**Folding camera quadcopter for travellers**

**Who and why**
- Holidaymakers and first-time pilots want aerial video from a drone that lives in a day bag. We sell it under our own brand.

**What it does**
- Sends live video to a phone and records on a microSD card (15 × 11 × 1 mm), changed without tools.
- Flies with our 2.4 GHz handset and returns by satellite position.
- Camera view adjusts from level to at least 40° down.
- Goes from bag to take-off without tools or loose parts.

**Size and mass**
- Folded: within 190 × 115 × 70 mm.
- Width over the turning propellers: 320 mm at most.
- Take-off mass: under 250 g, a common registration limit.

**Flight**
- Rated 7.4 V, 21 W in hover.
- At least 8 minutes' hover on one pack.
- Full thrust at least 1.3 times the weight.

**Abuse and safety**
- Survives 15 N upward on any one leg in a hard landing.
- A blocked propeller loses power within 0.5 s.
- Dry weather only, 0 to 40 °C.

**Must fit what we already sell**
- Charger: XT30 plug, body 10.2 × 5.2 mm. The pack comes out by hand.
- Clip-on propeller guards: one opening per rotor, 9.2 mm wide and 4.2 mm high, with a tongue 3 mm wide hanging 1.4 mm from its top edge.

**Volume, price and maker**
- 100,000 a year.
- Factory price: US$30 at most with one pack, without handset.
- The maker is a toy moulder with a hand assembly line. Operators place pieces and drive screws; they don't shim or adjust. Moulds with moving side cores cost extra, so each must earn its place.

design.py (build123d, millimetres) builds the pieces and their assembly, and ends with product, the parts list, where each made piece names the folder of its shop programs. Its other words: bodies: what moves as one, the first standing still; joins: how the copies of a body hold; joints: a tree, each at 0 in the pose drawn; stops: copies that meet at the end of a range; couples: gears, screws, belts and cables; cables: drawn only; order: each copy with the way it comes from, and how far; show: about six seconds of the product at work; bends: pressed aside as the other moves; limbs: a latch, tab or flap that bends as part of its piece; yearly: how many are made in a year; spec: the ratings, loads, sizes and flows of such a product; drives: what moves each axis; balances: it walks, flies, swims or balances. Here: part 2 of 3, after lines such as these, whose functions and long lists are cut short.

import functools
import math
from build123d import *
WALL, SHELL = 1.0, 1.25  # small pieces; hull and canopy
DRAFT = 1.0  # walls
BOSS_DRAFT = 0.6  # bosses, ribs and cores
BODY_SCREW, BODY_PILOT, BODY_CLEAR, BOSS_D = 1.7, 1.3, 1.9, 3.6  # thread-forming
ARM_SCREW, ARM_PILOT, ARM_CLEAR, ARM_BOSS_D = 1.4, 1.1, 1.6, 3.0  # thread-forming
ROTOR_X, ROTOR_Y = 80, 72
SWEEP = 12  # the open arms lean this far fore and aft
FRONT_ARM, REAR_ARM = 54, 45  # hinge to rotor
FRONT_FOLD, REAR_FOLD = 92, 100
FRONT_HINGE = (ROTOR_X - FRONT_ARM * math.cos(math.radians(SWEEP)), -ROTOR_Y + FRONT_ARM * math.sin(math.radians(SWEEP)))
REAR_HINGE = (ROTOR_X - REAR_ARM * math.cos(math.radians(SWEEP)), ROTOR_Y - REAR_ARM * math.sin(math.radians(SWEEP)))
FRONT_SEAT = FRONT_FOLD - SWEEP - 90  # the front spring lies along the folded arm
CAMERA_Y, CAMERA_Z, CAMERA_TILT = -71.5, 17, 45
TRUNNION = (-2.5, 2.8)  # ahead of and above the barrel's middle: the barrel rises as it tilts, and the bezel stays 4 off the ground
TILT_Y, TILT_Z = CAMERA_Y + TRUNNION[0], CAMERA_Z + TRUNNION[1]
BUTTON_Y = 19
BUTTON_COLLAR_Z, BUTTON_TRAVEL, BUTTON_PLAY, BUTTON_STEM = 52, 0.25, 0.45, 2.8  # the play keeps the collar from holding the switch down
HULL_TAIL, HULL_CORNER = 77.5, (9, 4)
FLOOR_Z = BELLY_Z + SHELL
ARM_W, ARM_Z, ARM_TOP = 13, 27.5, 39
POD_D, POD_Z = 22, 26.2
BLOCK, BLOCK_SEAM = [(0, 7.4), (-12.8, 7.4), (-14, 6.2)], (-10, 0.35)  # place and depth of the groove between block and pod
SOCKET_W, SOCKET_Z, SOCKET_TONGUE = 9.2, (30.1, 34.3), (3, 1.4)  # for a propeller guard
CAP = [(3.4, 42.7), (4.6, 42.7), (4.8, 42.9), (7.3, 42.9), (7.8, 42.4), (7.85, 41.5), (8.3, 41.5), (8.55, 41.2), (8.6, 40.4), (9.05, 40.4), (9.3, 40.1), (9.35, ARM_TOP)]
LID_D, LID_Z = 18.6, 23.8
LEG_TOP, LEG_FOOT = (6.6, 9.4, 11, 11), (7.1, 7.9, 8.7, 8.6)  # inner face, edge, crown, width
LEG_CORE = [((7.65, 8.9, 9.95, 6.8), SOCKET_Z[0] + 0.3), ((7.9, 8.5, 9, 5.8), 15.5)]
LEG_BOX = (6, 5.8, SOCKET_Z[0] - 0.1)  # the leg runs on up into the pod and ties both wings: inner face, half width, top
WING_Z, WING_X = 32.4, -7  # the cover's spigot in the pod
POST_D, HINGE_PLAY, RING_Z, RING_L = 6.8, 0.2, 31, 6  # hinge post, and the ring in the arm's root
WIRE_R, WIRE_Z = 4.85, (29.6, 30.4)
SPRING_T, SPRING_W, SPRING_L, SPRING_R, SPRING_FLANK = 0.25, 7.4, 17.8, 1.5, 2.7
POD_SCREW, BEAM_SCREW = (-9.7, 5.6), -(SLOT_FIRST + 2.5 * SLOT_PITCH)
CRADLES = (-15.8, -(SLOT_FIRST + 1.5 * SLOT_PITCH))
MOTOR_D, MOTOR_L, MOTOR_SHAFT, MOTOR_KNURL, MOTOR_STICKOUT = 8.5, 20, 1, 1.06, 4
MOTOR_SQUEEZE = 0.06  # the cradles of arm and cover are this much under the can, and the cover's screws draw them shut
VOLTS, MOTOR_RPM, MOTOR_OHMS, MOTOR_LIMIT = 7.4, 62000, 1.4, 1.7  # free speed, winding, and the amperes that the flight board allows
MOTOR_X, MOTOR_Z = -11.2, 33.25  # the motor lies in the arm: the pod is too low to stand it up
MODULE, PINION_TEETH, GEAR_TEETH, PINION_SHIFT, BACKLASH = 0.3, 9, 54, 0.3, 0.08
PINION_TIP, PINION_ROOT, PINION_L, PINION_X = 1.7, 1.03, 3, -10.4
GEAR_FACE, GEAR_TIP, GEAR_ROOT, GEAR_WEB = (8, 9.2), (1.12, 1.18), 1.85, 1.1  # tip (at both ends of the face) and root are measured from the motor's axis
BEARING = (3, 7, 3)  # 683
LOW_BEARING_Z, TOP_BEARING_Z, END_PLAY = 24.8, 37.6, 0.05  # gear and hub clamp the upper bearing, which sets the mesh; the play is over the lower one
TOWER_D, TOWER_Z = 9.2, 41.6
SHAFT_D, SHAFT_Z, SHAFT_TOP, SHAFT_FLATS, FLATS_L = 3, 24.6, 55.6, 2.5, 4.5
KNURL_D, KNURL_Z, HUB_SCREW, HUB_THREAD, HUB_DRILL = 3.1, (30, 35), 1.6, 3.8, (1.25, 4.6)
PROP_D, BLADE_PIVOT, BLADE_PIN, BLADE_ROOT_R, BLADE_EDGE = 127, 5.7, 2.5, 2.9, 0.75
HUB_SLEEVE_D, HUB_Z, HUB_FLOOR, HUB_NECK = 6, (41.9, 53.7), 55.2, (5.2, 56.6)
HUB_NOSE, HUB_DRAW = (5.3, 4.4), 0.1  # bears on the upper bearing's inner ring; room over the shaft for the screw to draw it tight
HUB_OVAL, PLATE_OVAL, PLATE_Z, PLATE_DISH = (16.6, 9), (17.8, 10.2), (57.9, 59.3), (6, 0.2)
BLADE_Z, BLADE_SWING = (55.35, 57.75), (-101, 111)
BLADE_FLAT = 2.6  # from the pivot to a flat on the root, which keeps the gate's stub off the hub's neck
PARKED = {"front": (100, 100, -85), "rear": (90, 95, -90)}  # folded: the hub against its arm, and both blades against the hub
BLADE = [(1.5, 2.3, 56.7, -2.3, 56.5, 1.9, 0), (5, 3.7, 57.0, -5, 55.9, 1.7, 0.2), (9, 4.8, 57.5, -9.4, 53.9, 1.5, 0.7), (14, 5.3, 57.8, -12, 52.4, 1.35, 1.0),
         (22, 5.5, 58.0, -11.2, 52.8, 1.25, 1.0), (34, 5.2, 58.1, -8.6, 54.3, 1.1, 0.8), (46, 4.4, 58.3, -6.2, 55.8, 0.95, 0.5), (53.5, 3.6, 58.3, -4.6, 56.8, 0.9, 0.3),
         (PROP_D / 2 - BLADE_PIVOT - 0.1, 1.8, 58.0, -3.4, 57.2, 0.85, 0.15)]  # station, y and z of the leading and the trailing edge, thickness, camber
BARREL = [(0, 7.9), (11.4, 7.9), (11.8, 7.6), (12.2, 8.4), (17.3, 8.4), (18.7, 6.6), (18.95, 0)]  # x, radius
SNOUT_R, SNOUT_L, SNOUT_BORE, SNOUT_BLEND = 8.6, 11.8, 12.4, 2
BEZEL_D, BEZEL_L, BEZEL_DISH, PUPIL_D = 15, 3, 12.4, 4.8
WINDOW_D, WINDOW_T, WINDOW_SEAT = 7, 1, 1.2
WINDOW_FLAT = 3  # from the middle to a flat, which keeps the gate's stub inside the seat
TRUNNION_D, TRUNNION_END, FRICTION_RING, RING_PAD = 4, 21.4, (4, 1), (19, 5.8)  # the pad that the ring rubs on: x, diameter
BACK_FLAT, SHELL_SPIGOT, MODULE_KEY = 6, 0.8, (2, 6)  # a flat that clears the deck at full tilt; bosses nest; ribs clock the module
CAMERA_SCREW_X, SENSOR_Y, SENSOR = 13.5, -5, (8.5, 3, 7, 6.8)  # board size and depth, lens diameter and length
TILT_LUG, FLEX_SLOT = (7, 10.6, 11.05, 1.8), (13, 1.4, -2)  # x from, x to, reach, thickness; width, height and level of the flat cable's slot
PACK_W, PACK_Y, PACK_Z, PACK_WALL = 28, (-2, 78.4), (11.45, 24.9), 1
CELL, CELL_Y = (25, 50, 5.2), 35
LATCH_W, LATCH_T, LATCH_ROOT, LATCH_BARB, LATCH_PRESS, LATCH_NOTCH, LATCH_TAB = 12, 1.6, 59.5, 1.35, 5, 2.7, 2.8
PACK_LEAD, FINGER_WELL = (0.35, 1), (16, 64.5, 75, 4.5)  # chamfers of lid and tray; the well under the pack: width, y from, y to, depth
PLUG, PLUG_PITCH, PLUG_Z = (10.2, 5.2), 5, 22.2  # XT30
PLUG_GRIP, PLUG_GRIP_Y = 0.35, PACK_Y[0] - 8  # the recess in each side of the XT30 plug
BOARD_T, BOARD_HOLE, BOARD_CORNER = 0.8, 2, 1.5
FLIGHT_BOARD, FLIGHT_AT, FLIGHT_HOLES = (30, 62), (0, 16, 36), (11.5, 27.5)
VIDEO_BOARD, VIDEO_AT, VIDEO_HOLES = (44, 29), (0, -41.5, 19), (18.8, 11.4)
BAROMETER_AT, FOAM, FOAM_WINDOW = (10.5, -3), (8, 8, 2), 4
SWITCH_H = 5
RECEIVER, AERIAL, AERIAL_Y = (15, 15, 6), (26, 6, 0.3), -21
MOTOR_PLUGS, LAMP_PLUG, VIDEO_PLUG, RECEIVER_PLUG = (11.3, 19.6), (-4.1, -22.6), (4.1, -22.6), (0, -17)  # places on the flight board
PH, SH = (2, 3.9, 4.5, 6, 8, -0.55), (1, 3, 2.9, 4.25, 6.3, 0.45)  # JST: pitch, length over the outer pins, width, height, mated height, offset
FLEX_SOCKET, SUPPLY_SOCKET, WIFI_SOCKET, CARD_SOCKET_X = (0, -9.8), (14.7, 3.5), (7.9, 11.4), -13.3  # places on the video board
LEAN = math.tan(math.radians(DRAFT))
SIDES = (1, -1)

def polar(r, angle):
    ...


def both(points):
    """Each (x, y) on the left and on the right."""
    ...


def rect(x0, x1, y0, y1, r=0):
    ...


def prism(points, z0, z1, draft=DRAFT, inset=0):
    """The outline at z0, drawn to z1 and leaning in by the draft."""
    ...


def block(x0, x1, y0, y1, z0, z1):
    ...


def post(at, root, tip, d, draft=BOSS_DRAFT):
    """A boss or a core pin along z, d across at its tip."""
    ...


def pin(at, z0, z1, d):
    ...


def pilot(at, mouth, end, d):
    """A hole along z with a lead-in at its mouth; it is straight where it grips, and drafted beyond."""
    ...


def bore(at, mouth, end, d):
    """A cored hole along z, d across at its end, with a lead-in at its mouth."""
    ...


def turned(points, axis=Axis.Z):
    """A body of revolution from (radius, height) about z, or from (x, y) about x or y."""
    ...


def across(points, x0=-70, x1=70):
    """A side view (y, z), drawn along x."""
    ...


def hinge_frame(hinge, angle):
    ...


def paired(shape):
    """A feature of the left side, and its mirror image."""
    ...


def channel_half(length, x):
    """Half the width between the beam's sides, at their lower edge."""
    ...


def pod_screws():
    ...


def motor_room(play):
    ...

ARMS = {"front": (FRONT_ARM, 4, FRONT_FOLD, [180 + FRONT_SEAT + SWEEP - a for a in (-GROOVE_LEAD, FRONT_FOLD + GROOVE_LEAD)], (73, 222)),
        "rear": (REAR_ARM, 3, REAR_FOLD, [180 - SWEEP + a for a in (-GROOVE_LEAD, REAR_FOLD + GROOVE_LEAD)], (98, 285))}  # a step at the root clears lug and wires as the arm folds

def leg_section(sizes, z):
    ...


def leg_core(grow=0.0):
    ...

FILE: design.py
def cover_dish():
    return turned([(0, LID_Z + WALL), (LID_D / 2 - 1.6, LID_Z + WALL), (LID_D / 2 - 1.1, LID_Z + 1.5), (LID_D / 2 - 0.9, POD_Z + 0.1), (LID_D / 2 - 0.6, POD_Z + 0.1), (LID_D / 2 - 0.52, WING_Z + 0.1), (0, WING_Z + 0.1)])


@functools.cache
def arm_cover(end):
    length, half, plate = ARMS[end][0], ARM_W / 2 - WALL - 0.2, ARM_Z + WALL
    riser, bore_d, tail = BLOCK[-1][0], POD_D - 2 * WALL - 2 * (WING_Z - POD_Z) * LEAN, RING_L - 0.6 - length

    def edge(x):
        return channel_half(length, x) - 0.2

    with BuildPart() as cover:
        add(turned([(0, LID_Z), (LID_D / 2 - 0.8, LID_Z), (LID_D / 2 - 0.1, LID_Z + 0.7), (LID_D / 2, POD_Z), (0, POD_Z)]))
        add(prism([(-5, 7.25), (-12.4, 7.25, 1), (riser, half), (riser, -half), (-12.4, -7.25, 1), (-5, -7.25)], POD_Z, POD_Z - WALL, 0))
        add(Solid.make_loft([leg_section(LEG_TOP, POD_Z), leg_section(LEG_FOOT, 0.5)], True))
        add(Solid.make_loft([leg_section(LEG_FOOT, 0.5), leg_section((LEG_FOOT[0] + 0.2, LEG_FOOT[1] - 0.1, LEG_FOOT[2] - 0.3, LEG_FOOT[3] - 1), 0)], True))
        # Two wings and the box between them take a knock on the leg into the pod; floor of the beam and bearing seat
        spigot_body = post((0, 0), POD_Z, WING_Z - 0.3, bore_d - 0.18, DRAFT) + post((0, 0), WING_Z - 0.3, WING_Z, bore_d - 0.5, 28)
        add(spigot_body & prism(rect(WING_X, 12, -12, 12), POD_Z, WING_Z))
        inner, wide, top = LEG_BOX
        add(cover_dish() - prism(rect(inner, 13, -wide, wide), LID_Z, top), mode=Mode.SUBTRACT)
        (_, mouth, _, span), _ = LEG_CORE[0]
        add([leg_core(), prism(rect(mouth - 0.3, 13, -span / 2, span / 2), POD_Z, WING_Z, -BOSS_DRAFT), prism(rect(5, 13, -SOCKET_W / 2, SOCKET_W / 2), top, WING_Z, -DRAFT)], mode=Mode.SUBTRACT)
        add([block(riser, riser + 1.1, -half, half, POD_Z, plate), prism([(riser, half), (tail, edge(tail)), (tail, -edge(tail)), (riser, -half)], ARM_Z, plate, 0)])
        add(pin((0, 0), LID_Z + 0.5, LOW_BEARING_Z + BEARING[2], TOWER_D))
        add([pilot((0, 0), LOW_BEARING_Z + BEARING[2], LOW_BEARING_Z, BEARING[1] - 0.04), pin((0, 0), LID_Z, POD_Z, 5.4)], mode=Mode.SUBTRACT)
        # Cradles that clamp the motor, ribs that stiffen them from screw to screw, and the end stops
        add([prism(rect(x - 0.6, x + 0.6, 0.1 - edge(x), edge(x) - 0.1), plate, MOTOR_Z - 1.2, BOSS_DRAFT) for x in CRADLES])
        for s in SIDES:
            for x0, x1, foot in ((CRADLES[1] - 1.6, riser + 0.5, plate), (riser + 0.2, MOTOR_X - 0.4, POD_Z)):
                add(prism([(x, s * (edge(x) - inset)) for x, inset in ((x0, 0.15), (x1, 0.15), (x1, 1.2), (x0, 1.2))], foot, plate + 1.8, BOSS_DRAFT))
        add(prism(rect(MOTOR_X + 0.02, MOTOR_X + 1.1, -3, 3), POD_Z - 0.2, MOTOR_Z - 2.6, BOSS_DRAFT))
        add(block(MOTOR_X - MOTOR_L - 1.25, MOTOR_X - MOTOR_L - 0.25, -1.8, 1.8, plate, plate + 1.7))
        add(motor_room(-MOTOR_SQUEEZE), mode=Mode.SUBTRACT)
        add(post((BEAM_SCREW, 0), ARM_Z, ARM_Z + 2.2, 4.8, DRAFT))
        add([pin((BEAM_SCREW, 0), ARM_Z, ARM_Z + 1.2, 3), pin((BEAM_SCREW, 0), ARM_Z, ARM_Z + 3, ARM_CLEAR)], mode=Mode.SUBTRACT)
        add([pin(at, LID_Z, POD_Z, ARM_CLEAR) for at in pod_screws()], mode=Mode.SUBTRACT)
    return cover.part


def make_front_arm_cover():
    return arm_cover("front")


def make_rear_arm_cover():
    return arm_cover("rear")


@functools.cache
def make_pod_cap():
    seat = TOWER_D / 2 + 0.04
    with BuildPart() as cap:
        with BuildSketch(Plane.XZ):
            Polygon(*CAP, (8.3, ARM_TOP), (7.6, 39.9), (6.8, 41.7), (5.8, 41.7), (5.7, 39.3), (seat + 0.2, 39.3), (seat, 39.6), (seat, TOWER_Z + 0.1), (CAP[0][0], TOWER_Z + 0.1), align=None)
        revolve()
    return cap.part


def spring_bends():
    """Half of the spring's flat, from the middle of the nose: the place of the leg's bend, and its end."""
    quarter = math.pi / 4 * (SPRING_R + 0.5 * SPRING_T)
    base = 2 * (SPRING_R + SPRING_T / 2) * math.sin(math.pi / 4) + SPRING_FLANK * math.cos(math.pi / 4)
    return 1.5 * quarter + SPRING_FLANK, 2 * quarter + SPRING_FLANK + SPRING_L / 2 - base


@functools.cache
def make_detent_spring():
    """A bridge spring with a rounded V that clicks into the arm's root."""
    r, sine = SPRING_R + SPRING_T / 2, math.sin(math.pi / 4)
    base = 2 * r * sine + SPRING_FLANK * sine
    corner = base - r * math.tan(math.pi / 8)
    middle = [(SPRING_T / 2, -SPRING_L / 2), (SPRING_T / 2, -corner), (SPRING_T / 2 + corner, 0), (SPRING_T / 2, corner), (SPRING_T / 2, SPRING_L / 2)]
    step, tip = SPRING_T / 2 * math.tan(math.pi / 8), SPRING_T / 2 / sine
    front = [(SPRING_T, -SPRING_L / 2), (SPRING_T, -corner - step, SPRING_R), (middle[2][0] + tip, 0, SPRING_R + SPRING_T), (SPRING_T, corner + step, SPRING_R), (SPRING_T, SPRING_L / 2)]
    back = [(0, SPRING_L / 2), (0, corner - step, SPRING_R + SPRING_T), (middle[2][0] - tip, 0, SPRING_R), (0, step - corner, SPRING_R + SPRING_T), (0, -SPRING_L / 2)]
    with BuildPart() as spring:
        add(prism(front + back, 0, SPRING_W, 0))
    return spring.part


# ---------------------------------------------------------------- rotor drive
def involute(angle):
    return math.tan(angle) - angle


def pinion_tooth(r):
    """Half the angle that a tooth of the pinion takes at radius r, and its pressure angle there."""
    base = MODULE * PINION_TEETH / 2 * math.cos(math.radians(20))
    pressure = math.acos(min(base / r, 1))
    pitch = (math.pi / 2 + 2 * PINION_SHIFT * math.tan(math.radians(20)) - 0.05) / PINION_TEETH
    return pitch + involute(math.radians(20)) - involute(pressure), pressure


@functools.cache
def make_pinion():
    radii = [PINION_ROOT, 1.28, 1.42, 1.56, PINION_TIP]
    with BuildPart() as pinion:
        with BuildSketch():
            with BuildLine():
                for k in range(PINION_TEETH):
                    at = 360 * k / PINION_TEETH
                    up, down = ([polar(r, at + s * math.degrees(pinion_tooth(r)[0])) for r in radii] for s in (-1, 1))
                    for flank in (up, down):
                        Line(*flank[:2])
                        ThreePointArc(flank[1], flank[2], flank[4])
                    Line(up[-1], down[-1])
                    Line(down[0], polar(PINION_ROOT, at + 360 / PINION_TEETH - math.degrees(pinion_tooth(PINION_ROOT)[0])))
            make_face()
            Circle((MOTOR_SHAFT - 0.03) / 2, mode=Mode.SUBTRACT)
        extrude(amount=PINION_L)
    return pinion.part


def crown_tooth(radius, reach):
    """A tooth of the crown gear at that radius: a rack's tooth that rolls on the pinion."""
    rolls = radius * PINION_TEETH / GEAR_TEETH
    half, pressure = pinion_tooth(rolls)
    at_pitch = math.pi * radius / GEAR_TEETH - half * rolls - BACKLASH / 2
    tip, root = (min(at_pitch + (h - rolls) * math.tan(pressure), 0.42) for h in (reach, GEAR_ROOT))
    return Wire.make_polygon([(radius, y, MOTOR_Z + h) for y, h in ((-root, GEAR_ROOT), (-tip, reach), (tip, reach), (root, GEAR_ROOT))])


@functools.cache
def make_crown_gear():
    low, high, web = LOW_BEARING_Z + BEARING[2] + END_PLAY, TOP_BEARING_Z, MOTOR_Z + GEAR_ROOT
    grip, rim = KNURL_D / 2 - 0.04, GEAR_FACE[1] + 0.05
    tooth = Solid.make_loft([crown_tooth(*end) for end in zip(GEAR_FACE, GEAR_TIP)], True)
    with BuildPart() as gear:
        with BuildSketch(Plane.XZ):
            Polygon((grip, low), (2.1, low), (2.35, low + 0.6), (2.45, web), (rim, web), (rim, web + GEAR_WEB), (2.45, web + GEAR_WEB), (2.4, high - 0.6), (2.1, high), (grip + 0.15, high), (grip, high - 0.3), align=None)
        revolve()
        with BuildSketch(Plane.XY.offset(web)):  # six spokes
            Circle(GEAR_FACE[0] - 0.7)
            Circle(3.4, mode=Mode.SUBTRACT)
            with PolarLocations(5, 6):
                Rectangle(6, 1.4, mode=Mode.SUBTRACT)
        extrude(amount=GEAR_WEB, mode=Mode.SUBTRACT)
        add([tooth.rotate(Axis.Z, 360 * (k + 0.5) / GEAR_TEETH) for k in range(GEAR_TEETH)])
    return gear.part


@functools.cache
def make_rotor_shaft():
    with BuildPart() as shaft:
        add(pin((0, 0), SHAFT_Z, SHAFT_TOP, SHAFT_D))
        chamfer(shaft.edges().filter_by(GeomType.CIRCLE), 0.2)
        add(pin((0, 0), *KNURL_Z, KNURL_D))  # knurled for the gear
        add([block(-2, 2, s * SHAFT_FLATS / 2, s * 2, SHAFT_TOP - FLATS_L, SHAFT_TOP) for s in SIDES], mode=Mode.SUBTRACT)
        add([pin((0, 0), SHAFT_TOP - HUB_THREAD, SHAFT_TOP, HUB_SCREW), pin((0, 0), SHAFT_TOP - HUB_DRILL[1], SHAFT_TOP, HUB_DRILL[0])], mode=Mode.SUBTRACT)
    return shaft.part


# ---------------------------------------------------------------- propellers
def blade_pins():
    return [(s * BLADE_PIVOT, 0) for s in SIDES]


@functools.cache
def make_hub():
    with BuildPart() as hub:
        with BuildSketch(Plane.XY.offset(HUB_Z[1])):
            SlotOverall(*HUB_OVAL)
        extrude(amount=HUB_FLOOR - HUB_Z[1])
        fillet(hub.faces().sort_by(Axis.Z)[0].edges(), 0.9)
        add([post((0, 0), HUB_Z[1], HUB_Z[0], HUB_SLEEVE_D - 0.1), post((0, 0), HUB_FLOOR, HUB_NECK[1], HUB_NECK[0])])
        seat = TOP_BEARING_Z + BEARING[2]
        add(turned([(0, seat), (HUB_NOSE[1] / 2, seat), (HUB_NOSE[0] / 2, seat + 0.3), (HUB_NOSE[0] / 2, HUB_Z[0]), (0, HUB_Z[0])]))
        for at in blade_pins():
            add([post(at, HUB_FLOOR, PLATE_Z[0] + 0.2, BLADE_PIN), post(at, PLATE_Z[0] + 0.2, PLATE_Z[0] + 0.4, BLADE_PIN - 0.4, 45)])
        flats = [prism(rect(-2, 2, s * (SHAFT_FLATS / 2 + 0.02), s * 2.2), SHAFT_TOP + HUB_DRAW, SHAFT_TOP - FLATS_L + 0.3, BOSS_DRAFT) for s in SIDES]
        add(bore((0, 0), seat, SHAFT_TOP + HUB_DRAW, SHAFT_D + 0.05) - flats, mode=Mode.SUBTRACT)
        add(pin((0, 0), SHAFT_TOP, HUB_NECK[1], HUB_SCREW + 0.2), mode=Mode.SUBTRACT)
    return hub.part


@functools.cache
def make_hub_plate():
    with BuildPart() as plate:
        with BuildSketch(Plane.XY.offset(PLATE_Z[0])):
            Ellipse(PLATE_OVAL[0] / 2, PLATE_OVAL[1] / 2)
        extrude(amount=PLATE_Z[1] - PLATE_Z[0])
        chamfer(plate.faces().sort_by(Axis.Z)[-1].edges(), 0.4)
        add(post((0, 0), PLATE_Z[0], HUB_NECK[1], HUB_NECK[0]))
        add(post((0, 0), PLATE_Z[1], PLATE_Z[1] - PLATE_DISH[1], PLATE_DISH[0], 45), mode=Mode.SUBTRACT)
        add([pin((0, 0), HUB_NECK[1] + WALL, PLATE_Z[1], 3.5), pin((0, 0), HUB_NECK[1], PLATE_Z[1], HUB_SCREW + 0.2)], mode=Mode.SUBTRACT)
        add([pin(at, PLATE_Z[0], PLATE_Z[0] + 0.45, BLADE_PIN + 0.1) for at in blade_pins()], mode=Mode.SUBTRACT)
    return plate.part


def blade_line(row, side):
    """Points from the leading to the trailing edge: on the back (1), the camber line (0) or the face (-1)."""
    x, y0, z0, y1, z1, thick, camber = row
    return [Vector(x, y0 + (y1 - y0) * t, z0 + (z1 - z0) * t + 4 * camber * t * (1 - t) + side * (BLADE_EDGE + (thick - BLADE_EDGE) * full) / 2)
            for t, full in ((0, 0), (0.12, 0.7), (0.35, 1), (0.68, 0.72), (1, 0))]


@functools.cache
def make_ccw_blade():
    sections = []
    for row in BLADE:
        back, face = blade_line(row, 1), blade_line(row, -1)
        sections.append(Wire([Edge.make_spline(back), Edge.make_line(back[-1], face[-1]), Edge.make_spline(face[::-1]), Edge.make_line(face[0], back[0])]))
    with BuildPart() as blade:
        add(Solid.make_loft(sections))
        add(post((0, 0), BLADE_Z[0], BLADE_Z[1], 2 * BLADE_ROOT_R - 0.1, DRAFT))
        add(bore((0, 0), *BLADE_Z, BLADE_PIN + 0.2), mode=Mode.SUBTRACT)
        add(block(-BLADE_ROOT_R, -BLADE_FLAT, -BLADE_ROOT_R, BLADE_ROOT_R, *BLADE_Z), mode=Mode.SUBTRACT)
    return blade.part


def make_cw_blade():
    with BuildPart() as blade:
        add(make_ccw_blade())
        mirror(about=Plane.XZ, mode=Mode.REPLACE)
    return blade.part


# ---------------------------------------------------------------- camera
@functools.cache
def barrel(inset=0.0, blend=0.0):
    half = [(0, 7.9 - inset), (12.2 + inset, 7.9 - inset), (12.3 + inset, 8.4 - inset), (17.3 - inset / 2, 8.4 - inset), (18.7 - inset, 6.6 - inset / 2), (18.95 - inset, 0)] if inset else BARREL
    drum = turned([(-x, r) for x, r in half[:0:-1]] + half[1:], Axis.X).rotate(Axis.X, 0 if blend else 90)
    r, tip = SNOUT_R - inset, BEZEL_D / 2 - inset
    with BuildPart() as snout:
        with BuildSketch():
            with BuildLine():
                ThreePointArc((0, 8.15 - inset), (r * 0.69, r * 0.69), (r, 0))
                Line((r, 0), (r - 0.2, -5))
                TangentArc((r - 0.2, -5), (tip, -SNOUT_L), tangent=(-0.04, -1))
                Polyline((tip, -SNOUT_L), (0, -SNOUT_L), (0, 8.15 - inset))
            make_face()
        revolve(axis=Axis.Y)
    body = drum + snout.part
    return body.solid().fillet(blend, new_edges(drum, snout.part, combined=body)) if blend else body


def along_y(shape):
    """A feature drawn along z, laid so that its z is the camera's -y."""
    return Plane.XZ * shape


def back_body(inset=0.0):
    """The barrel with the flat that faces the deck at full tilt."""
    return barrel(inset) - block(-30, 30, -20, 20, BACK_FLAT - inset, 20).rotate(Axis.X, -CAMERA_TILT)


def camera_screws():
    return both([(CAMERA_SCREW_X, 0)])


def camera_wells():
    return [along_y(post(at, -10, -WALL - SHELL_SPIGOT, 3)) for at in camera_screws()]


@functools.cache
def make_camera_front():
    with BuildPart() as shell:
        add(barrel(blend=SNOUT_BLEND))
        (pad, pad_d), r = RING_PAD, TRUNNION_D / 2
        trunnion = turned([(pad - 1, 0), (pad - 1, pad_d / 2), (pad, pad_d / 2), (pad, r), (TRUNNION_END - 0.3, r), (TRUNNION_END, r - 0.3), (TRUNNION_END, 0)], Axis.X)
        add(paired(Pos(0, *TRUNNION) * (trunnion + block(pad - 1, pad, 0, pad_d / 2, -pad_d / 2, pad_d / 2))))
        add(barrel(WALL), mode=Mode.SUBTRACT)
        split(bisect_by=Plane.XZ)
        # Bulkhead for the camera module with two ribs that set its horizon, and screw bosses that nest in the back shell
        add(along_y(post((0, 0), SNOUT_L, -SENSOR_Y, BEZEL_D + 0.4)) & barrel(0.4))
        add(along_y(post((0, 0), SNOUT_L, WALL - SENSOR_Y, SNOUT_BORE - 0.12)), mode=Mode.SUBTRACT)
        add(along_y(pin((0, 0), 0, SNOUT_L, SENSOR[2] + 0.1)), mode=Mode.SUBTRACT)
        (deep, long), side = MODULE_KEY, SENSOR[0] / 2 + 0.02
        add(paired(along_y(prism(rect(side, side + 1.1, -long / 2, long / 2), 0.2 - SENSOR_Y, -SENSOR_Y - deep, BOSS_DRAFT))))
        for at in camera_screws():
            add(along_y(post(at, 9, 0, ARM_BOSS_D)) & barrel(0.4))
            add(along_y(pin(at, 0, 0.25 - SHELL_SPIGOT, ARM_BOSS_D) + post(at, 0.25 - SHELL_SPIGOT, -SHELL_SPIGOT, ARM_BOSS_D - 0.4, 38)))
            add(along_y(pilot(at, -SHELL_SPIGOT, 5.2, ARM_PILOT)), mode=Mode.SUBTRACT)
    return shell.part


@functools.cache
def make_camera_back():
    x0, x1, reach, thick = TILT_LUG
    with BuildPart() as shell:
        add(back_body() - back_body(WALL))
        split(bisect_by=Plane.XZ, keep=Keep.BOTTOM)
        add([along_y(post(at, -9, 0, 3 + 2 * WALL)) & back_body(0.4) for at in camera_screws()])
        add(camera_wells() + [along_y(pin(at, -3, 0, ARM_CLEAR) + pin(at, -SHELL_SPIGOT, 0, ARM_BOSS_D + 0.06)) for at in camera_screws()], mode=Mode.SUBTRACT)
        for s in SIDES:  # ribs that back the glued module in a crash
            add(along_y(prism(rect(-3, 3, s * 3.6 - 0.62, s * 3.6 + 0.62), -9, -SENSOR_Y - SENSOR[1] - 0.15, BOSS_DRAFT)) & back_body(0.4))
        foot = FLOOR_Z - CAMERA_Z - 0.03  # the lugs meet the hull's floor at level, and the deck at full tilt
        add(paired(along_y(prism(rect(x0, x1, foot, foot + thick), -4, -reach, BOSS_DRAFT)) - barrel(0.4)))
        wide, high, level = FLEX_SLOT
        add(block(-wide / 2, wide / 2, 5, 10, level - high / 2, level + high / 2), mode=Mode.SUBTRACT)
    return shell.part


@functools.cache
def make_lens_bezel():
    r, dish, spigot = BEZEL_D / 2, BEZEL_DISH / 2, SNOUT_BORE / 2 - 0.1
    with BuildPart() as bezel:
        with BuildSketch(Plane.XZ):
            Polygon((r, 0), (r - 0.05, BEZEL_L - 0.4), (r - 0.4, BEZEL_L), (dish + 0.3, BEZEL_L), (dish, BEZEL_L - 0.7), (PUPIL_D / 2 + 0.3, BEZEL_L - 0.8), (PUPIL_D / 2, WINDOW_SEAT),
                    (WINDOW_D / 2 + 0.05, WINDOW_SEAT), (WINDOW_D / 2 + 0.05, 0.5), (spigot - 1.1, 0.5), (spigot - 1, -2), (spigot - 0.3, -2), (spigot, -1.7), (spigot, 0), align=None)
        revolve()
    return bezel.part


@functools.cache
def make_lens_window():
    with BuildPart() as window:
        Cylinder(WINDOW_D / 2, WINDOW_T, align=(Align.CENTER, Align.CENTER, Align.MAX))
        split(bisect_by=Plane.YZ.offset(WINDOW_FLAT), keep=Keep.BOTTOM)
    return window.part

# ---------------------------------------------------------------- battery
def tray_room():
    return prism(rect(-PACK_W / 2, PACK_W / 2, *PACK_Y, 2), PACK_Z[1], PACK_Z[0] + PACK_WALL, BOSS_DRAFT, PACK_WALL)


def finger_well(grow=0.0):
    """A fingertip hooks in here, through the notch in the belly, while the thumb presses the latch."""
    wide, y0, y1, deep = FINGER_WELL
    return prism(rect(-wide / 2, wide / 2, y0, y1, 2.5), PACK_Z[0], PACK_Z[0] + deep + grow, 3, -grow)


def tray_notches():
    return [prism(rect(-4.4, 4.4, PACK_Y[0] - 1, PACK_Y[0] + 1.3), PLUG_Z - 2, PACK_Z[1] + 1, -DRAFT),
            prism(rect(-LATCH_W / 2 - 0.5, LATCH_W / 2 + 0.5, PACK_Y[1] - 2, PACK_Y[1] + 1), PACK_Z[1] - LATCH_NOTCH, PACK_Z[1] + 1, -DRAFT)]


def pack_lead(z, size, way):
    """The chamfer across the pack's front edge at height z, which is its top (1) or its bottom (-1)."""
    y = PACK_Y[0]
    return across([(y - 0.5, z - way * (size + 0.25)), (y + 2 * size + 1, z + way * 0.5), (y - 0.5, z + way * 0.5)])


@functools.cache
def make_battery_tray():
    floor, y0 = PACK_Z[0] + PACK_WALL, PACK_Y[0] + PACK_WALL
    with BuildPart() as tray:
        add(prism(rect(-PACK_W / 2, PACK_W / 2, *PACK_Y, 2), PACK_Z[1], PACK_Z[0], BOSS_DRAFT))
        add(tray_room() - pack_lead(floor + 0.1, PACK_LEAD[1], -1), mode=Mode.SUBTRACT)
        add(pack_lead(PACK_Z[0], PACK_LEAD[1], -1), mode=Mode.SUBTRACT)
        add(prism(rect(-0.6, 0.6, y0 - 0.4, y0 + 6.6), floor, PLUG_Z + 1.5, BOSS_DRAFT))  # shelf and back stop of the socket
        add([*tray_notches(), block(-1, 1, y0 - 0.2, y0 + 5.3, PLUG_Z - PLUG[1] / 2, PACK_Z[1]) & tray_room()], mode=Mode.SUBTRACT)
        add(prism(rect(-PACK_W / 2 + 0.6, PACK_W / 2 - 0.6, CELL_Y + CELL[1] / 2 + 0.6, CELL_Y + CELL[1] / 2 + 1.8), floor, floor + 4, BOSS_DRAFT))
        add(finger_well(PACK_WALL))
        add(finger_well(), mode=Mode.SUBTRACT)
    return tray.part


@functools.cache
def make_battery_lid():
    low, top, catch, end = PACK_Z[1], PACK_Z[1] + PACK_WALL, HULL_TAIL - 1.6, PACK_Y[1] + LATCH_TAB
    under, lip = top - LATCH_T, PACK_W / 2 - PACK_WALL - 0.15
    with BuildPart() as lid:
        add(prism(rect(-PACK_W / 2, PACK_W / 2, *PACK_Y, 2), low, top, 0))
        add(pack_lead(top, PACK_LEAD[0], 1), mode=Mode.SUBTRACT)
        add(paired(block(lip - 0.95, lip, PACK_Y[0] + 3, PACK_Y[1] - 3, low - 0.7, low)))  # tongues that locate it for welding
        add(across([(LATCH_ROOT - 6, low), (LATCH_ROOT - 3, under), (LATCH_ROOT + 1, under), (LATCH_ROOT + 1, low)], 0.5 - lip, lip - 0.5))  # stiffens the latch's root
        add(paired(prism(rect(LATCH_W / 2, LATCH_W / 2 + 1, LATCH_ROOT, PACK_Y[1] + 1, 0.4), under, top, 0)), mode=Mode.SUBTRACT)
        add(across([(LATCH_ROOT - 1, top), (catch - 3.6, top), (catch - 0.4, top + LATCH_BARB), (catch, top + LATCH_BARB), (catch, top), (end - 1.8, top), (end - 1.3, top + 0.6), (end, top + 0.6), (end, under),
                    (LATCH_ROOT - 1, under)], -LATCH_W / 2, LATCH_W / 2))
    return lid.part


# ---------------------------------------------------------------- boards
def bare_board(size, holes):
    with BuildPart() as board:
        with BuildSketch():
            RectangleRounded(*size, BOARD_CORNER)
            with GridLocations(2 * holes[0], 2 * holes[1], 2, 2):
                Circle(BOARD_HOLE / 2, mode=Mode.SUBTRACT)
        extrude(amount=BOARD_T)
    return board.part


def make_flight_board():
    return bare_board(FLIGHT_BOARD, FLIGHT_HOLES)


def make_video_board():
    return bare_board(VIDEO_BOARD, VIDEO_HOLES)


def make_foam_ring():
    """Stands round the barometer, so that no adhesive touches its port; it breathes through the ring's open cells."""
    with BuildPart() as ring:
        with BuildSketch():
            RectangleRounded(*FOAM[:2], 1)
            RectangleRounded(FOAM_WINDOW, FOAM_WINDOW, 0.5, mode=Mode.SUBTRACT)
        extrude(amount=FOAM[2])
    return ring.part


def make_foam_pad():
    """Lies on the ring, and keeps draughts and light off the barometer."""
    with BuildPart() as pad:
        with BuildSketch():
            RectangleRounded(*FOAM[:2], 1)
        extrude(amount=FOAM[2])
    return pad.part


# ---------------------------------------------------------------- bought parts
def pan_screw(d, length, head, high, point):
    with BuildPart() as screw:
        with BuildSketch(Plane.XZ):
            Polygon((0, -length), (d / 2 - point[0], -length), (d / 2, point[1] - length), (d / 2, 0), (head / 2, 0), (head / 2, 0.55 * high), (0.34 * head, high), (0, high), align=None)
        revolve()
        with BuildSketch(Plane.XY.offset(high)):
            Rectangle(0.52 * head, 0.12 * head)
            Rectangle(0.12 * head, 0.52 * head)
        extrude(amount=-0.6 * high, mode=Mode.SUBTRACT)
    return screw.part


def make_arm_screw():
    return pan_screw(ARM_SCREW, 5, 2.7, 1.16, (0.55, 1.1))


def make_short_screw():
    return pan_screw(BODY_SCREW, 5, 3.2, 1.4, (0.7, 1.36))


def make_long_screw():
    return pan_screw(BODY_SCREW, 6, 3.2, 1.4, (0.7, 1.36))


def make_hub_screw():
    return pan_screw(HUB_SCREW, 5, 3.2, 1.3, (0.2, 0.2))


def make_bearing_inner():
    with BuildPart() as bearing:
        with BuildSketch():
            Circle(4.3 / 2)
            Circle(BEARING[0] / 2, mode=Mode.SUBTRACT)
        extrude(amount=BEARING[2])
    return bearing.part


def make_bearing_outer():
    _, outside, wide = BEARING
    with BuildPart() as bearing:
        with BuildSketch(Plane.XZ):
            Polygon((2.25, 0.3), (2.9, 0.3), (2.9, 0), (outside / 2, 0), (outside / 2, wide), (2.9, wide), (2.9, wide - 0.3), (2.25, wide - 0.3), align=None)
        revolve()
    return bearing.part


def make_friction_ring():
    with BuildPart() as o_ring:
        Torus((FRICTION_RING[0] + FRICTION_RING[1]) / 2, FRICTION_RING[1] / 2)
    return o_ring.part


def make_motor_can():
    with BuildPart() as can:
        Cylinder(MOTOR_D / 2, MOTOR_L, align=(Align.CENTER, Align.CENTER, Align.MAX))
        fillet(can.edges().group_by(Axis.Z)[-1], 0.4)
        add(pin((0, 0), 0, 0.5, 3))
        add([pin((0, 0), -MOTOR_L, 0.4 - MOTOR_L, MOTOR_D - 1), pin((0, 0), 2 - MOTOR_L, 0.5, MOTOR_SHAFT + 0.06)], mode=Mode.SUBTRACT)
    return can.part


def make_motor_shaft():
    with BuildPart() as shaft:
        add([pin((0, 0), 2.1 - MOTOR_L, MOTOR_STICKOUT, MOTOR_SHAFT), pin((0, 0), MOTOR_STICKOUT - PINION_L, MOTOR_STICKOUT - 0.5, MOTOR_KNURL)])
        chamfer(shaft.edges().group_by(Axis.Z)[-1], 0.1)
    return shaft.part


def make_camera_module():
    size, deep, lens, long = SENSOR
    with BuildPart() as module:
        Box(size, size, deep, align=(Align.CENTER, Align.CENTER, Align.MAX))
        add(pin((0, 0), 0, long, lens))
        add(post((0, 0), long, long - 0.6, 2, 55), mode=Mode.SUBTRACT)
    return module.part


def make_led():
    with BuildPart() as led:
        add([pin((0, 0), 0, 1, 3.8), pin((0, 0), 1, 5.16, 3)])
        fillet(led.edges().group_by(Axis.Z)[-1], 1.4)
        with Locations((0, 1.25, -2), (0, -1.25, -2)):
            Box(0.5, 0.5, 4)
    return led.part


def make_switch_body():
    with BuildPart() as switch:
        Box(6, 6, 3.5, align=(Align.CENTER, Align.CENTER, Align.MIN))
        with GridLocations(7.5, 4.5, 2, 2):
            Box(1.5, 0.7, 0.3, align=(Align.CENTER, Align.CENTER, Align.MIN))
        add(pin((0, 0), 2.7 - BUTTON_TRAVEL, 3.5, 3.7), mode=Mode.SUBTRACT)
    return switch.part


def make_switch_plunger():
    with BuildPart() as plunger:
        add(pin((0, 0), 2.7, SWITCH_H, 3.5))
        chamfer(plunger.edges().group_by(Axis.Z)[-1], 0.15)
    return plunger.part


def make_cell():
    with BuildPart() as cell:
        Box(*CELL, align=(Align.CENTER, Align.CENTER, Align.MIN))
        fillet(cell.edges().filter_by(Axis.Y), 1.6)
    return cell.part


def make_cell_protection():
    with BuildPart() as board:
        Box(22, 0.8, 10, align=(Align.CENTER, Align.MAX, Align.MIN))
        with Locations((-6, -0.8, 5), (0, -0.8, 5), (6, -0.8, 5)):
            Box(3, 1, 4.4, align=(Align.CENTER, Align.MAX, Align.CENTER))
    return board.part


def plug_key():
    """The XT30's outline, which fits one way round"""
    return [(-4.2, -1.9), (3.2, -1.9), (4.2, -0.9), (4.2, 0.9), (3.2, 1.9), (-4.2, 1.9)]


def make_battery_socket():
    with BuildPart() as socket:
        add([block(-PLUG[0] / 2, PLUG[0] / 2, 0, 5, -PLUG[1] / 2, PLUG[1] / 2), along_y(prism(plug_key(), 0, 5.9, 0)), along_y(prism(plug_key(), 5.9, 6.5, 35))])
        add([along_y(pin(at, 0, 6.5, 2)) for at in both([(PLUG_PITCH / 2, 0)])], mode=Mode.SUBTRACT)
        add([along_y(pin(at, -5, -6.6, 2)) for at in both([(PLUG_PITCH / 2, 0)])])
    return socket.part


def make_battery_plug():
    grip = PLUG_GRIP_Y - PACK_Y[0] + 0.2
    with BuildPart() as plug:
        add(block(-PLUG[0] / 2, PLUG[0] / 2, -10, 0, -PLUG[1] / 2, PLUG[1] / 2))
        add([along_y(prism(plug_key(), 0, 5.6, 0, -0.1)), *paired(block(PLUG[0] / 2 - PLUG_GRIP, PLUG[0], grip - 0.85, grip + 0.85, -PLUG[1], PLUG[1]))], mode=Mode.SUBTRACT)
        add([along_y(pin(at, 0.8, 12, 1.98)) for at in both([(PLUG_PITCH / 2, 0)])])
    return plug.part


def make_satellite_receiver():
    with BuildPart() as receiver:
        Box(RECEIVER[0], RECEIVER[1], 2, align=(Align.CENTER, Align.CENTER, Align.MIN))
        with BuildSketch(Plane.XY.offset(2)):
            RectangleRounded(RECEIVER[0] - 3, RECEIVER[1] - 3, 1.5)
        extrude(amount=RECEIVER[2] - 2)
        add(pin((0, 1), RECEIVER[2], RECEIVER[2] + 0.4, 1.8))
    return receiver.part


def jst_socket(series, ways):
    """The housing without its pins and solder tails"""
    pitch, ends, wide, high, _, offset = series
    half = (pitch * (ways - 1) + ends) / 2
    with BuildPart() as socket:
        add(block(-half, half, offset - wide / 2, offset + wide / 2, 0, high))
        add(block(0.5 - half, half - 0.5, offset - wide / 2 + 0.45, offset + wide / 2 - 0.45, 1.4, high), mode=Mode.SUBTRACT)
        add(block(-0.6, 0.6, offset, offset + wide, 2.2, high), mode=Mode.SUBTRACT)  # the key's slot
    return socket.part


def jst_plug(series, ways):
    pitch, ends, wide, _, mated, offset = series
    half = (pitch * (ways - 1) + ends) / 2
    with BuildPart() as plug:
        add(block(0.49 - half, half - 0.49, offset - wide / 2 + 0.44, offset + wide / 2 - 0.44, 1.4, mated))
        add([block(-half, half, offset - wide / 2, offset + wide / 2, mated - 0.9, mated), block(-0.5, 0.5, offset, offset + wide / 2, 2.4, mated)])
        with Locations((0, 0, mated)), GridLocations(pitch, 1, ways, 1):
            Box(0.75 * pitch, 0.8 * pitch, 1.2, mode=Mode.SUBTRACT)
    return plug.part


def make_motor_socket():
    return jst_socket(PH, 2)


def make_motor_plug():
    return jst_plug(PH, 2)


def make_lamp_socket():
    return jst_socket(SH, 2)


def make_lamp_plug():
    return jst_plug(SH, 2)


def make_four_way_socket():
    return jst_socket(SH, 4)


def make_four_way_plug():
    return jst_plug(SH, 4)


def make_six_way_socket():
    return jst_socket(SH, 6)


def make_six_way_plug():
    return jst_plug(SH, 6)


def make_wifi_aerial():
    with BuildPart() as aerial:
        Box(*AERIAL, align=(Align.CENTER, Align.CENTER, Align.MIN))
    return aerial.part


# ---------------------------------------------------------------- where things stand
# Corner: name, end, side, direction of the arm, sense of rotation, angle of the propeller
CORNERS = [("front left", "front", 1, -SWEEP, 1, 42), ("front right", "front", -1, 180 + SWEEP, -1, 128),
           ("rear left", "rear", 1, SWEEP, -1, 143), ("rear right", "rear", -1, 180 - SWEEP, 1, 43)]
ROTORS = [Pos(side * ROTOR_X, ROTOR_Y * (1 if end == "rear" else -1)) for _, end, side, *_ in CORNERS]
PODS = [rotor * Rot(0, 0, c[3]) for rotor, c in zip(ROTORS, CORNERS)]
PROPS = [rotor * Rot(0, 0, c[5]) for rotor, c in zip(ROTORS, CORNERS)]
HINGES = both([FRONT_HINGE, REAR_HINGE])
SEATS = [hinge_frame(at, angle) for at, angle in zip(HINGES, (FRONT_SEAT, 180 - FRONT_SEAT, 0, 180))]
MOTORS = [pod * Pos(MOTOR_X, 0, MOTOR_Z) * Rot(0, 90, 0) for pod in PODS]
BLADES = [[prop * Rot(0, 0, turn) * Pos(BLADE_PIVOT, 0) for turn in (0, 180)] for prop in PROPS]
CAMERA = Pos(0, CAMERA_Y, CAMERA_Z)
FORWARD, BACKWARD, UPSIDE_DOWN = Rot(90, 0, 0), Rot(-90, 0, 0), Rot(180, 0, 0)
BOARD_TOP, VIDEO_TOP = FLIGHT_AT[2] + BOARD_T, VIDEO_AT[2] + BOARD_T
ON_BOARD = Pos(0, FLIGHT_AT[1], BOARD_TOP)
MOTOR_SOCKETS = [ON_BOARD * Pos(s * MOTOR_PLUGS[0], end * MOTOR_PLUGS[1]) * Rot(0, 0, -90 * end) for end in (-1, 1) for s in SIDES]
LAMP_WAY = ON_BOARD * Pos(*LAMP_PLUG) * Rot(0, 0, 180)
FOUR_WAYS = [ON_BOARD * Pos(*VIDEO_PLUG) * Rot(0, 0, 180), Pos(*VIDEO_AT[:2], VIDEO_TOP) * Pos(*SUPPLY_SOCKET) * Rot(0, 0, 90)]
SIX_WAY = ON_BOARD * Pos(*RECEIVER_PLUG) * Rot(0, 0, 180)
CELL_Z = PACK_Z[0] + PACK_WALL


def point(place, *at):
    return [round(v, 3) for v in (place * Pos(*at)).position]


def heading(place, *way):
    return [round(v, 4) for v in ((place * Pos(*way)).position - place.position).normalized()]


def copies(name, *numbers):
    return [f"{name}-{n}" for n in numbers]


def moulded(name, material="ABS", finish="#1b1b1d plastic"):
    return {name: {"folder": name.lower().replace(" ", "_"), "material": material, "finish": finish}}


def bought(name, what, material, finish, grams):
    return {name: {"bought": what, "material": material, "finish": finish, "grams": grams}}


MOTOR_NAME = f"coreless motor 8.5 x 20, knurled shaft 1, {VOLTS} V, {MOTOR_RPM} rpm, {MOTOR_OHMS} ohm, 1.2 A"
# One motor for each sense of rotation, which is seen from the shaft's end and is its rotor's too: name, sense, plus and minus lead
HANDS = {-1: ("Motor", "clockwise", "red", "blue"), 1: ("Reverse motor", "anticlockwise", "white", "black")}
SWITCH_NAME = "tactile switch 6 x 6 x 5, surface mount, 1.6 N"
pieces = {}
for name in ("Hull", "Canopy", "Power button", "Nose", "Deck", "Front bridge", "Rear yoke", "Front left arm", "Front right arm", "Rear left arm", "Rear right arm", "Front arm cover", "Rear arm cover",
             "Pod cap", "Hub", "Hub plate", "Camera front", "Camera back", "Lens bezel", "Battery tray", "Battery lid"):
    pieces |= moulded(name)
pieces |= moulded("Shoulder trim", finish="#8e9094 paint") | moulded("Lamp lens", "PC", "clear") | moulded("Lens window", "acrylic", "clear")
pieces |= moulded("CCW blade", "PP", "#262628 plastic") | moulded("CW blade", "PP", "#262628 plastic") | moulded("Pinion", "PA6", "white plastic") | moulded("Crown gear", "acetal (POM)", "white plastic")
pieces |= {"Detent spring": {"folder": "detent_spring", "material": "stainless spring steel 301", "finish": "blackened steel", "flexible": True},
           "Rotor shaft": {"folder": "rotor_shaft", "material": "stainless steel 304", "finish": "stainless steel",
                           "threads": [{"male": False, "d": HUB_SCREW, "pitch": 0.35, "from": [0, 0, SHAFT_TOP], "to": [0, 0, SHAFT_TOP - HUB_THREAD]}]},
           "Foam pad": {"folder": "foam_pad", "material": "foam", "finish": "dark grey foam"}, "Foam ring": {"folder": "foam_ring", "material": "foam", "finish": "dark grey foam"},
           "Flight board": {"folder": "flight_board", "material": "FR4", "finish": "green"}, "Video board": {"folder": "video_board", "material": "FR4", "finish": "black"},
           "Arm screw": {"bought": "TAPPING 1.4x5", "finish": "blackened steel"}, "Short screw": {"bought": "TAPPING 1.7x5", "finish": "blackened steel"},
           "Long screw": {"bought": "TAPPING 1.7x6", "finish": "blackened steel"},
           "Hub screw": {"bought": "ISO7045 M1.6x5", "finish": "blackened steel"},  # locked by a nylon patch on its thread
           "Bearing inner ring": {"bought": "BEARING 683", "grams": 0.1}, "Bearing outer ring": {"bought": "BEARING 683", "grams": 0.23}, "Friction ring": {"bought": "ORING 4x1"}}
for name, way, plus, minus in HANDS.values():
    what = f"{MOTOR_NAME}, {way}, {plus} and {minus} leads"
    pieces |= bought(f"{name} can", what, "steel, nickel plated", "nickel", 5.2) | bought(f"{name} shaft", what, "stainless steel", "steel", 0.18)
pieces |= bought("LED", "white LED 3 mm, 3.1 V 20 mA", "epoxy", "clear", 0.1)
pieces |= bought("Switch body", SWITCH_NAME, "pa6", "black plastic", 0.25) | bought("Switch plunger", SWITCH_NAME, "pom", "grey plastic", 0.03)
pieces |= bought("Camera module", "camera module OV5640 1080p, 8.5 x 8.5, with lens and 24-way flat cable, 2.8 V 0.3 W", "LCP and glass", "#10284c plastic", 0.8)
pieces |= bought("Satellite receiver", "GNSS receiver module 15 x 15 with patch aerial and compass, 3.3 V 0.1 W", "ceramic on FR4", "beige ceramic", 3.2)
for name, socket, plug, grams in (("Motor", "B2B-PH-K, 2 ways, 2 A", "PHR-2, 2 ways, 2 A", 0.1), ("Lamp", "BM02B-SRSS, 1 A", "SHR-02V, 1 A", 0.04),
                                  ("Four-way", "BM04B-SRSS, 1 A", "SHR-04V, 1 A", 0.05), ("Six-way", "BM06B-SRSS, 1 A", "SHR-06V, 1 A", 0.07)):
    pieces |= bought(f"{name} socket", f"JST header {socket}", "PA6 and tinned brass", "ivory plastic", grams) | bought(f"{name} plug", f"JST crimp housing {plug}", "PA6 and tinned brass", "white plastic", grams)
pieces |= bought("Wi-Fi aerial", "self-adhesive flexible aerial 26 x 6, 2.4 GHz, with U.FL lead", "polyimide and copper", "black plastic", 0.3)
pieces |= bought("Cell", "lithium polymer pouch cell 522550, 3.7 V, 500 mAh, 25 C", "foil pouch, lithium polymer", "silver foil", 12.5)
pieces |= bought("Cell protection", "2S protection and balancing board with thermistor, 7.4 V 12 A", "FR4", "green", 0.6)
pieces |= bought("Battery socket", "XT30 female connector, 2 poles, 15 A", "PA6 and gilt brass", "yellow plastic", 0.8) | bought("Battery plug", "XT30 male connector, 2 poles, 15 A", "PA6 and gilt brass", "yellow plastic", 0.8)

UP, DOWN, AHEAD, ASTERN = [0, 0, 1], [0, 0, -1], [0, -1, 0], [0, 1, 0]
RATIO = GEAR_TEETH // PINION_TEETH
bodies = {"frame": ["Hull-1"],
          "camera": ["Camera front-1", "Camera back-1", "Lens bezel-1", "Lens window-1", "Camera module-1", *copies("Friction ring", 1, 2), *copies("Arm screw", 13, 14)],
          "button": ["Power button-1", "Switch plunger-1"],  # the button only rests on the plunger
          "battery": ["Battery tray-1", "Battery lid-1", *copies("Cell", 1, 2), "Cell protection-1", "Battery socket-1"]}
joints = [{"name": "camera tilt", "type": "hinge", "on": "frame", "moves": "camera", "at": [0, TILT_Y, TILT_Z], "axis": [1, 0, 0], "range": [0, CAMERA_TILT], "holds_by": ["Friction ring-1", "Hull-1"]},
          {"name": "power button", "type": "slide", "on": "frame", "moves": "button", "at": [0, BUTTON_Y, BUTTON_COLLAR_Z], "axis": [0, 0, -1], "range": [0, BUTTON_TRAVEL], "holds_by": ["Switch plunger-1", "Switch body-1"]},
          {"name": "battery", "type": "slide", "on": "frame", "moves": "battery", "at": [0, CELL_Y, PLUG_Z], "axis": [0, 1, 0], "range": [0, 90], "comes_out": True, "after": {"battery latch": LATCH_PRESS},
           "holds_by": ["Battery lid-1", "Hull-1"]}]
stops = [{"joint": "camera tilt", "at": 0, "between": ["Camera back-1", "Hull-1"]}, {"joint": "camera tilt", "at": CAMERA_TILT, "between": ["Camera back-1", "Deck-1"]},
         {"joint": "battery", "at": 0, "between": ["Battery tray-1", "Hull-1"]}]
joins = [["Shoulder trim-1", "Canopy-1", "glue"], ["Switch body-1", "Flight board-1", "solder"], ["Battery socket-1", "Battery tray-1", "glue"],
         ["Lens bezel-1", "Camera front-1", "glue"], ["Lens window-1", "Lens bezel-1", "glue"], ["Camera module-1", "Camera front-1", "glue"],
         *[[f"Lamp lens-{n}", "Nose-1", "glue"] for n in (1, 2)], *[[f"LED-{n}", "Deck-1", "glue"] for n in (1, 2)],
         ["Battery lid-1", "Battery tray-1", "weld"],  # ultrasonic
         ["Foam ring-1", "Flight board-1", "glue"], ["Foam pad-1", "Foam ring-1", "glue"], ["Wi-Fi aerial-1", "Hull-1", "glue"],  # self-adhesive
         ["Satellite receiver-1", "Front bridge-1", "glue"], ["Cell-1", "Battery tray-1", "glue"], ["Cell-2", "Cell-1", "glue"],  # double-sided tape
         ["Cell protection-1", "Cell-1", "glue"]]  # taped on, with the tabs of both cells soldered to it
FLIGHT_SOCKETS = [*copies("Motor socket", 1, 2, 3, 4), "Lamp socket-1", "Four-way socket-1", "Six-way socket-1"]
FLIGHT_PLUGS = [name.replace("socket", "plug") for name in FLIGHT_SOCKETS]
for socket, board in [*((name, "Flight board-1") for name in FLIGHT_SOCKETS), ("Four-way socket-2", "Video board-1")]:
    joins += [[socket, board, "solder"], [socket.replace("socket", "plug"), socket, "press"]]  # the plug goes in by hand and has a friction lock
couples, drives, bends, arm_steps, prop_steps = [], [], [], [], []
parked_rotors, folded_blades, folded_arms = {}, {}, {}
for k, (corner, end, side, direction, sense, stands) in enumerate(CORNERS):
    n, front = k + 1, end == "front"
    arm, cover, spring = f"{corner.capitalize()} arm-1", f"{end.capitalize()} arm cover-{k % 2 + 1}", f"Detent spring-{n}"
    shaft, gear, pinion = f"Rotor shaft-{n}", f"Crown gear-{n}", f"Pinion-{n}"
    can_name, rotor = (f"{HANDS[sense][0]} {part}-{1 if front else 2}" for part in ("can", "shaft"))
    outers, inners, screws = copies("Bearing outer ring", 2 * n - 1, 2 * n), copies("Bearing inner ring", 2 * n - 1, 2 * n), copies("Arm screw", 2 * n - 1, 2 * n, 8 + n)
    blades = copies("CCW blade" if sense > 0 else "CW blade", *((1, 2) if front else (3, 4)))
    fold = FRONT_FOLD if front else REAR_FOLD
    park = {f"{corner} rotor": (PARKED[end][0] + sense * (direction - stands)) % 360}
    tuck = {f"{corner} blade {letter}": angle for letter, angle in zip("AB", PARKED[end][1:])}
    parked_rotors, folded_blades, folded_arms = parked_rotors | park, folded_blades | tuck, folded_arms | {f"{corner} fold": fold}
    bodies[f"{corner} arm"] = [arm, cover, f"Pod cap-{n}", can_name, *outers, *screws]
    bodies[f"{corner} rotor"] = [shaft, gear, *inners, f"Hub-{n}", f"Hub plate-{n}", f"Hub screw-{n}"]
    bodies[f"{corner} motor"] = [rotor, pinion]
    joints += [{"name": f"{corner} fold", "type": "hinge", "on": "frame", "moves": f"{corner} arm", "at": [*HINGES[k], ARM_TOP], "axis": [0, 0, side if front else -side], "range": [0, fold],
                "holds_by": [spring, arm], "after": park | tuck},
               {"name": f"{corner} rotor", "type": "hinge", "on": f"{corner} arm", "moves": f"{corner} rotor", "at": point(PODS[k], 0, 0, MOTOR_Z), "axis": [0, 0, sense]},
               {"name": f"{corner} motor", "type": "hinge", "on": f"{corner} arm", "moves": f"{corner} motor", "at": point(MOTORS[k], 0, 0, 0), "axis": heading(PODS[k], sense, 0, 0)}]
    for letter, blade, place in zip("AB", blades, BLADES[k]):
        bodies[f"{corner} blade {letter}"] = [blade]
        joints.append({"name": f"{corner} blade {letter}", "type": "hinge", "on": f"{corner} rotor", "moves": f"{corner} blade {letter}", "at": point(place, 0, 0, BLADE_Z[0]), "axis": [0, 0, sense],
                       "range": list(BLADE_SWING), "holds_by": "load"})  # the load is centrifugal: it draws the blade straight
        stops += [{"joint": f"{corner} blade {letter}", "at": at, "between": [blade, f"{piece}-{n}"]} for at, piece in zip(BLADE_SWING, ("Hub", "Hub plate"))]
    stops += [{"joint": f"{corner} fold", "at": at, "between": [arm, "Deck-1" if front else "Rear yoke-1"]} for at in (0, fold)]
    # The motor's can is squeezed between the cradles of arm and cover by the cover's three screws
    joins += [[f"Pod cap-{n}", arm, "glue"], [pinion, rotor, "press"], [gear, shaft, "press"]]
    # The bearings' rings are light push fits: the seats' shoulders, the gear and the propeller's hub keep them in
    joins += [[outers[0], arm, "press"], [outers[1], cover, "press"], *[[r, shaft, "press"] for r in inners]]
    couples.append({"follows": f"{corner} motor", "drive": f"{corner} rotor", "ratio": RATIO, "between": [pinion, gear]})
    drives.append({"joint": f"{corner} rotor", "by": [can_name, rotor], "rated": 0.0049, "peak": 0.009, "speed": 46000})
    bends.append([spring, arm])
    arm_steps += [{"group": f"{corner} shaft", "steps": [{"put": [shaft]}, {"put": [gear], "from": DOWN, "travel": 15}]},
                  {"group": f"{corner} motor", "steps": [{"put": [can_name, rotor]}, {"put": [pinion], "from": heading(PODS[k], 1, 0, 0), "travel": 6}]},
                  {"group": f"{corner} cover", "steps": [{"put": [cover]}, {"put": [outers[1], inners[1]], "from": UP, "travel": 10}]},
                  {"group": f"{corner} arm", "steps": [{"put": [arm]}, *[{"put": put, "from": DOWN, "travel": travel} for put, travel in (
                      ([outers[0], inners[0]], 16), ([f"@{corner} shaft"], 32), ([f"@{corner} motor"], 14), ([f"@{corner} cover"], 14), (screws, 8))], {"put": [f"Pod cap-{n}"], "from": UP, "travel": 18}]}]
    prop_steps += [{"put": put, "from": UP, "travel": 16} for put in ([f"Hub-{n}"], blades, [f"Hub plate-{n}"], [f"Hub screw-{n}"])]


def lower(*put, travel=45):
    return {"put": list(put), "from": UP, "travel": travel}


order = [*arm_steps,
         {"group": "bezel", "steps": [{"put": ["Lens bezel-1"]}, {"put": ["Lens window-1"], "from": ASTERN, "travel": 6}]},
         {"group": "camera", "steps": [{"put": ["Camera front-1"]}, *[{"put": put, "from": ASTERN, "travel": 16} for put in (["Camera module-1"], ["Camera back-1"], copies("Arm screw", 13, 14))],
                                       {"put": ["@bezel"], "from": AHEAD, "travel": 6}, *[{"put": [f"Friction ring-{n}"], "from": [s, 0, 0], "travel": 5} for n, s in zip((1, 2), SIDES)]]},
         {"group": "nose", "steps": [{"put": ["Nose-1"]}, {"put": copies("Lamp lens", 1, 2), "from": AHEAD, "travel": 5}]},
         {"group": "canopy", "steps": [{"put": ["Canopy-1"]}, lower("Shoulder trim-1", travel=12), {"put": ["Power button-1"], "from": DOWN, "travel": 30}]},
         {"group": "flight board", "steps": [{"put": ["Flight board-1"]}, lower("Switch body-1", "Switch plunger-1", travel=8), lower(*FLIGHT_SOCKETS, "Foam ring-1", travel=8), lower("Foam pad-1", travel=8)]},
         # The battery plug is soldered to the flight board beforehand; it drops through the deck's window and is pushed up into its saddle
         {"group": "deck", "steps": [{"put": ["Deck-1"]}, lower(*copies("LED", 1, 2), travel=8), lower("@flight board", travel=20), lower(*copies("Short screw", 11, 12, 13, 14), travel=20),
                                     {"put": ["Battery plug-1"], "from": DOWN, "travel": 8}]},
         {"group": "video board", "steps": [{"put": ["Video board-1"]}, lower("Four-way socket-2", travel=8)]},
         {"group": "battery", "steps": [{"put": ["Battery tray-1"]}, *[lower(name, travel=18) for name in ("Cell-1", "Cell-2", "Cell protection-1", "Battery socket-1", "Battery lid-1")]]},
         {"put": ["Hull-1"]}, lower("Wi-Fi aerial-1"), lower("@video board"), lower(*copies("Short screw", 1, 2, 3, 4)),
         lower("@camera"), lower("@deck"), lower("Four-way plug-2"),
         {"put": ["@nose"], "from": AHEAD, "travel": 15}, lower(*copies("Short screw", 5, 6, 7, 8), *copies("Long screw", 7, 8)),
         *[lower(f"@{corner} arm") for corner, *_ in CORNERS], lower(*copies("Detent spring", 1, 2, 3, 4)),
         lower("Front bridge-1"), lower(*copies("Short screw", 9, 10), *copies("Long screw", 9, 10)), lower("Satellite receiver-1"),
         lower("Rear yoke-1"), {"put": copies("Long screw", 3, 4, 11, 12), "from": DOWN, "travel": 36},
         lower(*FLIGHT_PLUGS), {"put": ["@canopy"], "path": [[0, 0.4, 1.2], [0, 0, 45]]}, {"put": copies("Long screw", 1, 2, 5, 6), "from": DOWN, "travel": 36}, *prop_steps,
         {"put": ["@battery"], "from": ASTERN, "travel": 90}]

PH_MOUTH, SH_MOUTH = PH[4] - 0.6, SH[4] - 0.6


def lead(d, colour, *through, side=1):
    """A wire through (point, direction) on the frame or (point, direction, body); side -1 gives its mirror image."""
    return {"d": d, "finish": f"{colour} plastic",
            "through": [[body[0] if body else "frame", [round(side * at[0], 2), round(at[1], 2), round(at[2], 2)], [side * way[0], *way[1:]]] for at, way, *body in through]}


def into_plug(x, y, ends, rise, reach, way=1):
    """The arch of a wire that comes along y and goes down into its plug or pad; heights are taken from the flight board."""
    y += FLIGHT_AT[1]
    return [((x, y - way * reach, BOARD_TOP + rise), (0, way, 0)), ((x, y, BOARD_TOP + rise - reach), DOWN), ((x, y, BOARD_TOP + ends), DOWN)]


def motor_lead(corner, end, side, sense, core):
    """Along the arm, round the hinge's collar, and under the detent spring into the body; core 0 is the plus lead, on pin 1."""
    front, arm, z = end == "front", f"{corner} arm", WIRE_Z[core]
    pod, (hx, hy), length, wrap = (PODS[0], FRONT_HINGE, FRONT_ARM, 1) if front else (PODS[2], REAR_HINGE, REAR_ARM, -1)
    inward = heading(pod, -1, 0, 0)
    along = [(MOTOR_X - MOTOR_L + 0.4, 2.8, MOTOR_Z - 1.6 + 1.4 * core), (BEAM_SCREW, 3.6, z + 0.7), (RING_L - 0.5 - length, WIRE_R - 0.3, z), (-length, WIRE_R, z)]
    through = [(point(pod, x, wrap * y, high), inward, arm) for x, y, high in along]
    through += [((hx - 7.5, hy + wrap * 2.2, z), (-1, 0, 0))]
    if front:
        through += [((16.2, -54.5, z + 0.6), (0, 1, 0.2)), ((17.4, -40, z + 4), (0, 1, 0.35)), ((12.8, -23, z + 13.5), (-0.2, 1, 0.55))]
    else:
        through += [((19, 59.5, z + 0.6), (-1, -0.5, 0.15)), ((12.4, 50.5 + 1.2 * core, z + 9), (-0.2, -0.6, 1))]
    return lead(0.7, HANDS[sense][2 + core], *through, *into_plug(MOTOR_PLUGS[0], wrap * (2 * core - 1 - MOTOR_PLUGS[1]), PH_MOUTH, 11.5 + core, 3.2 + core, wrap), side=side)
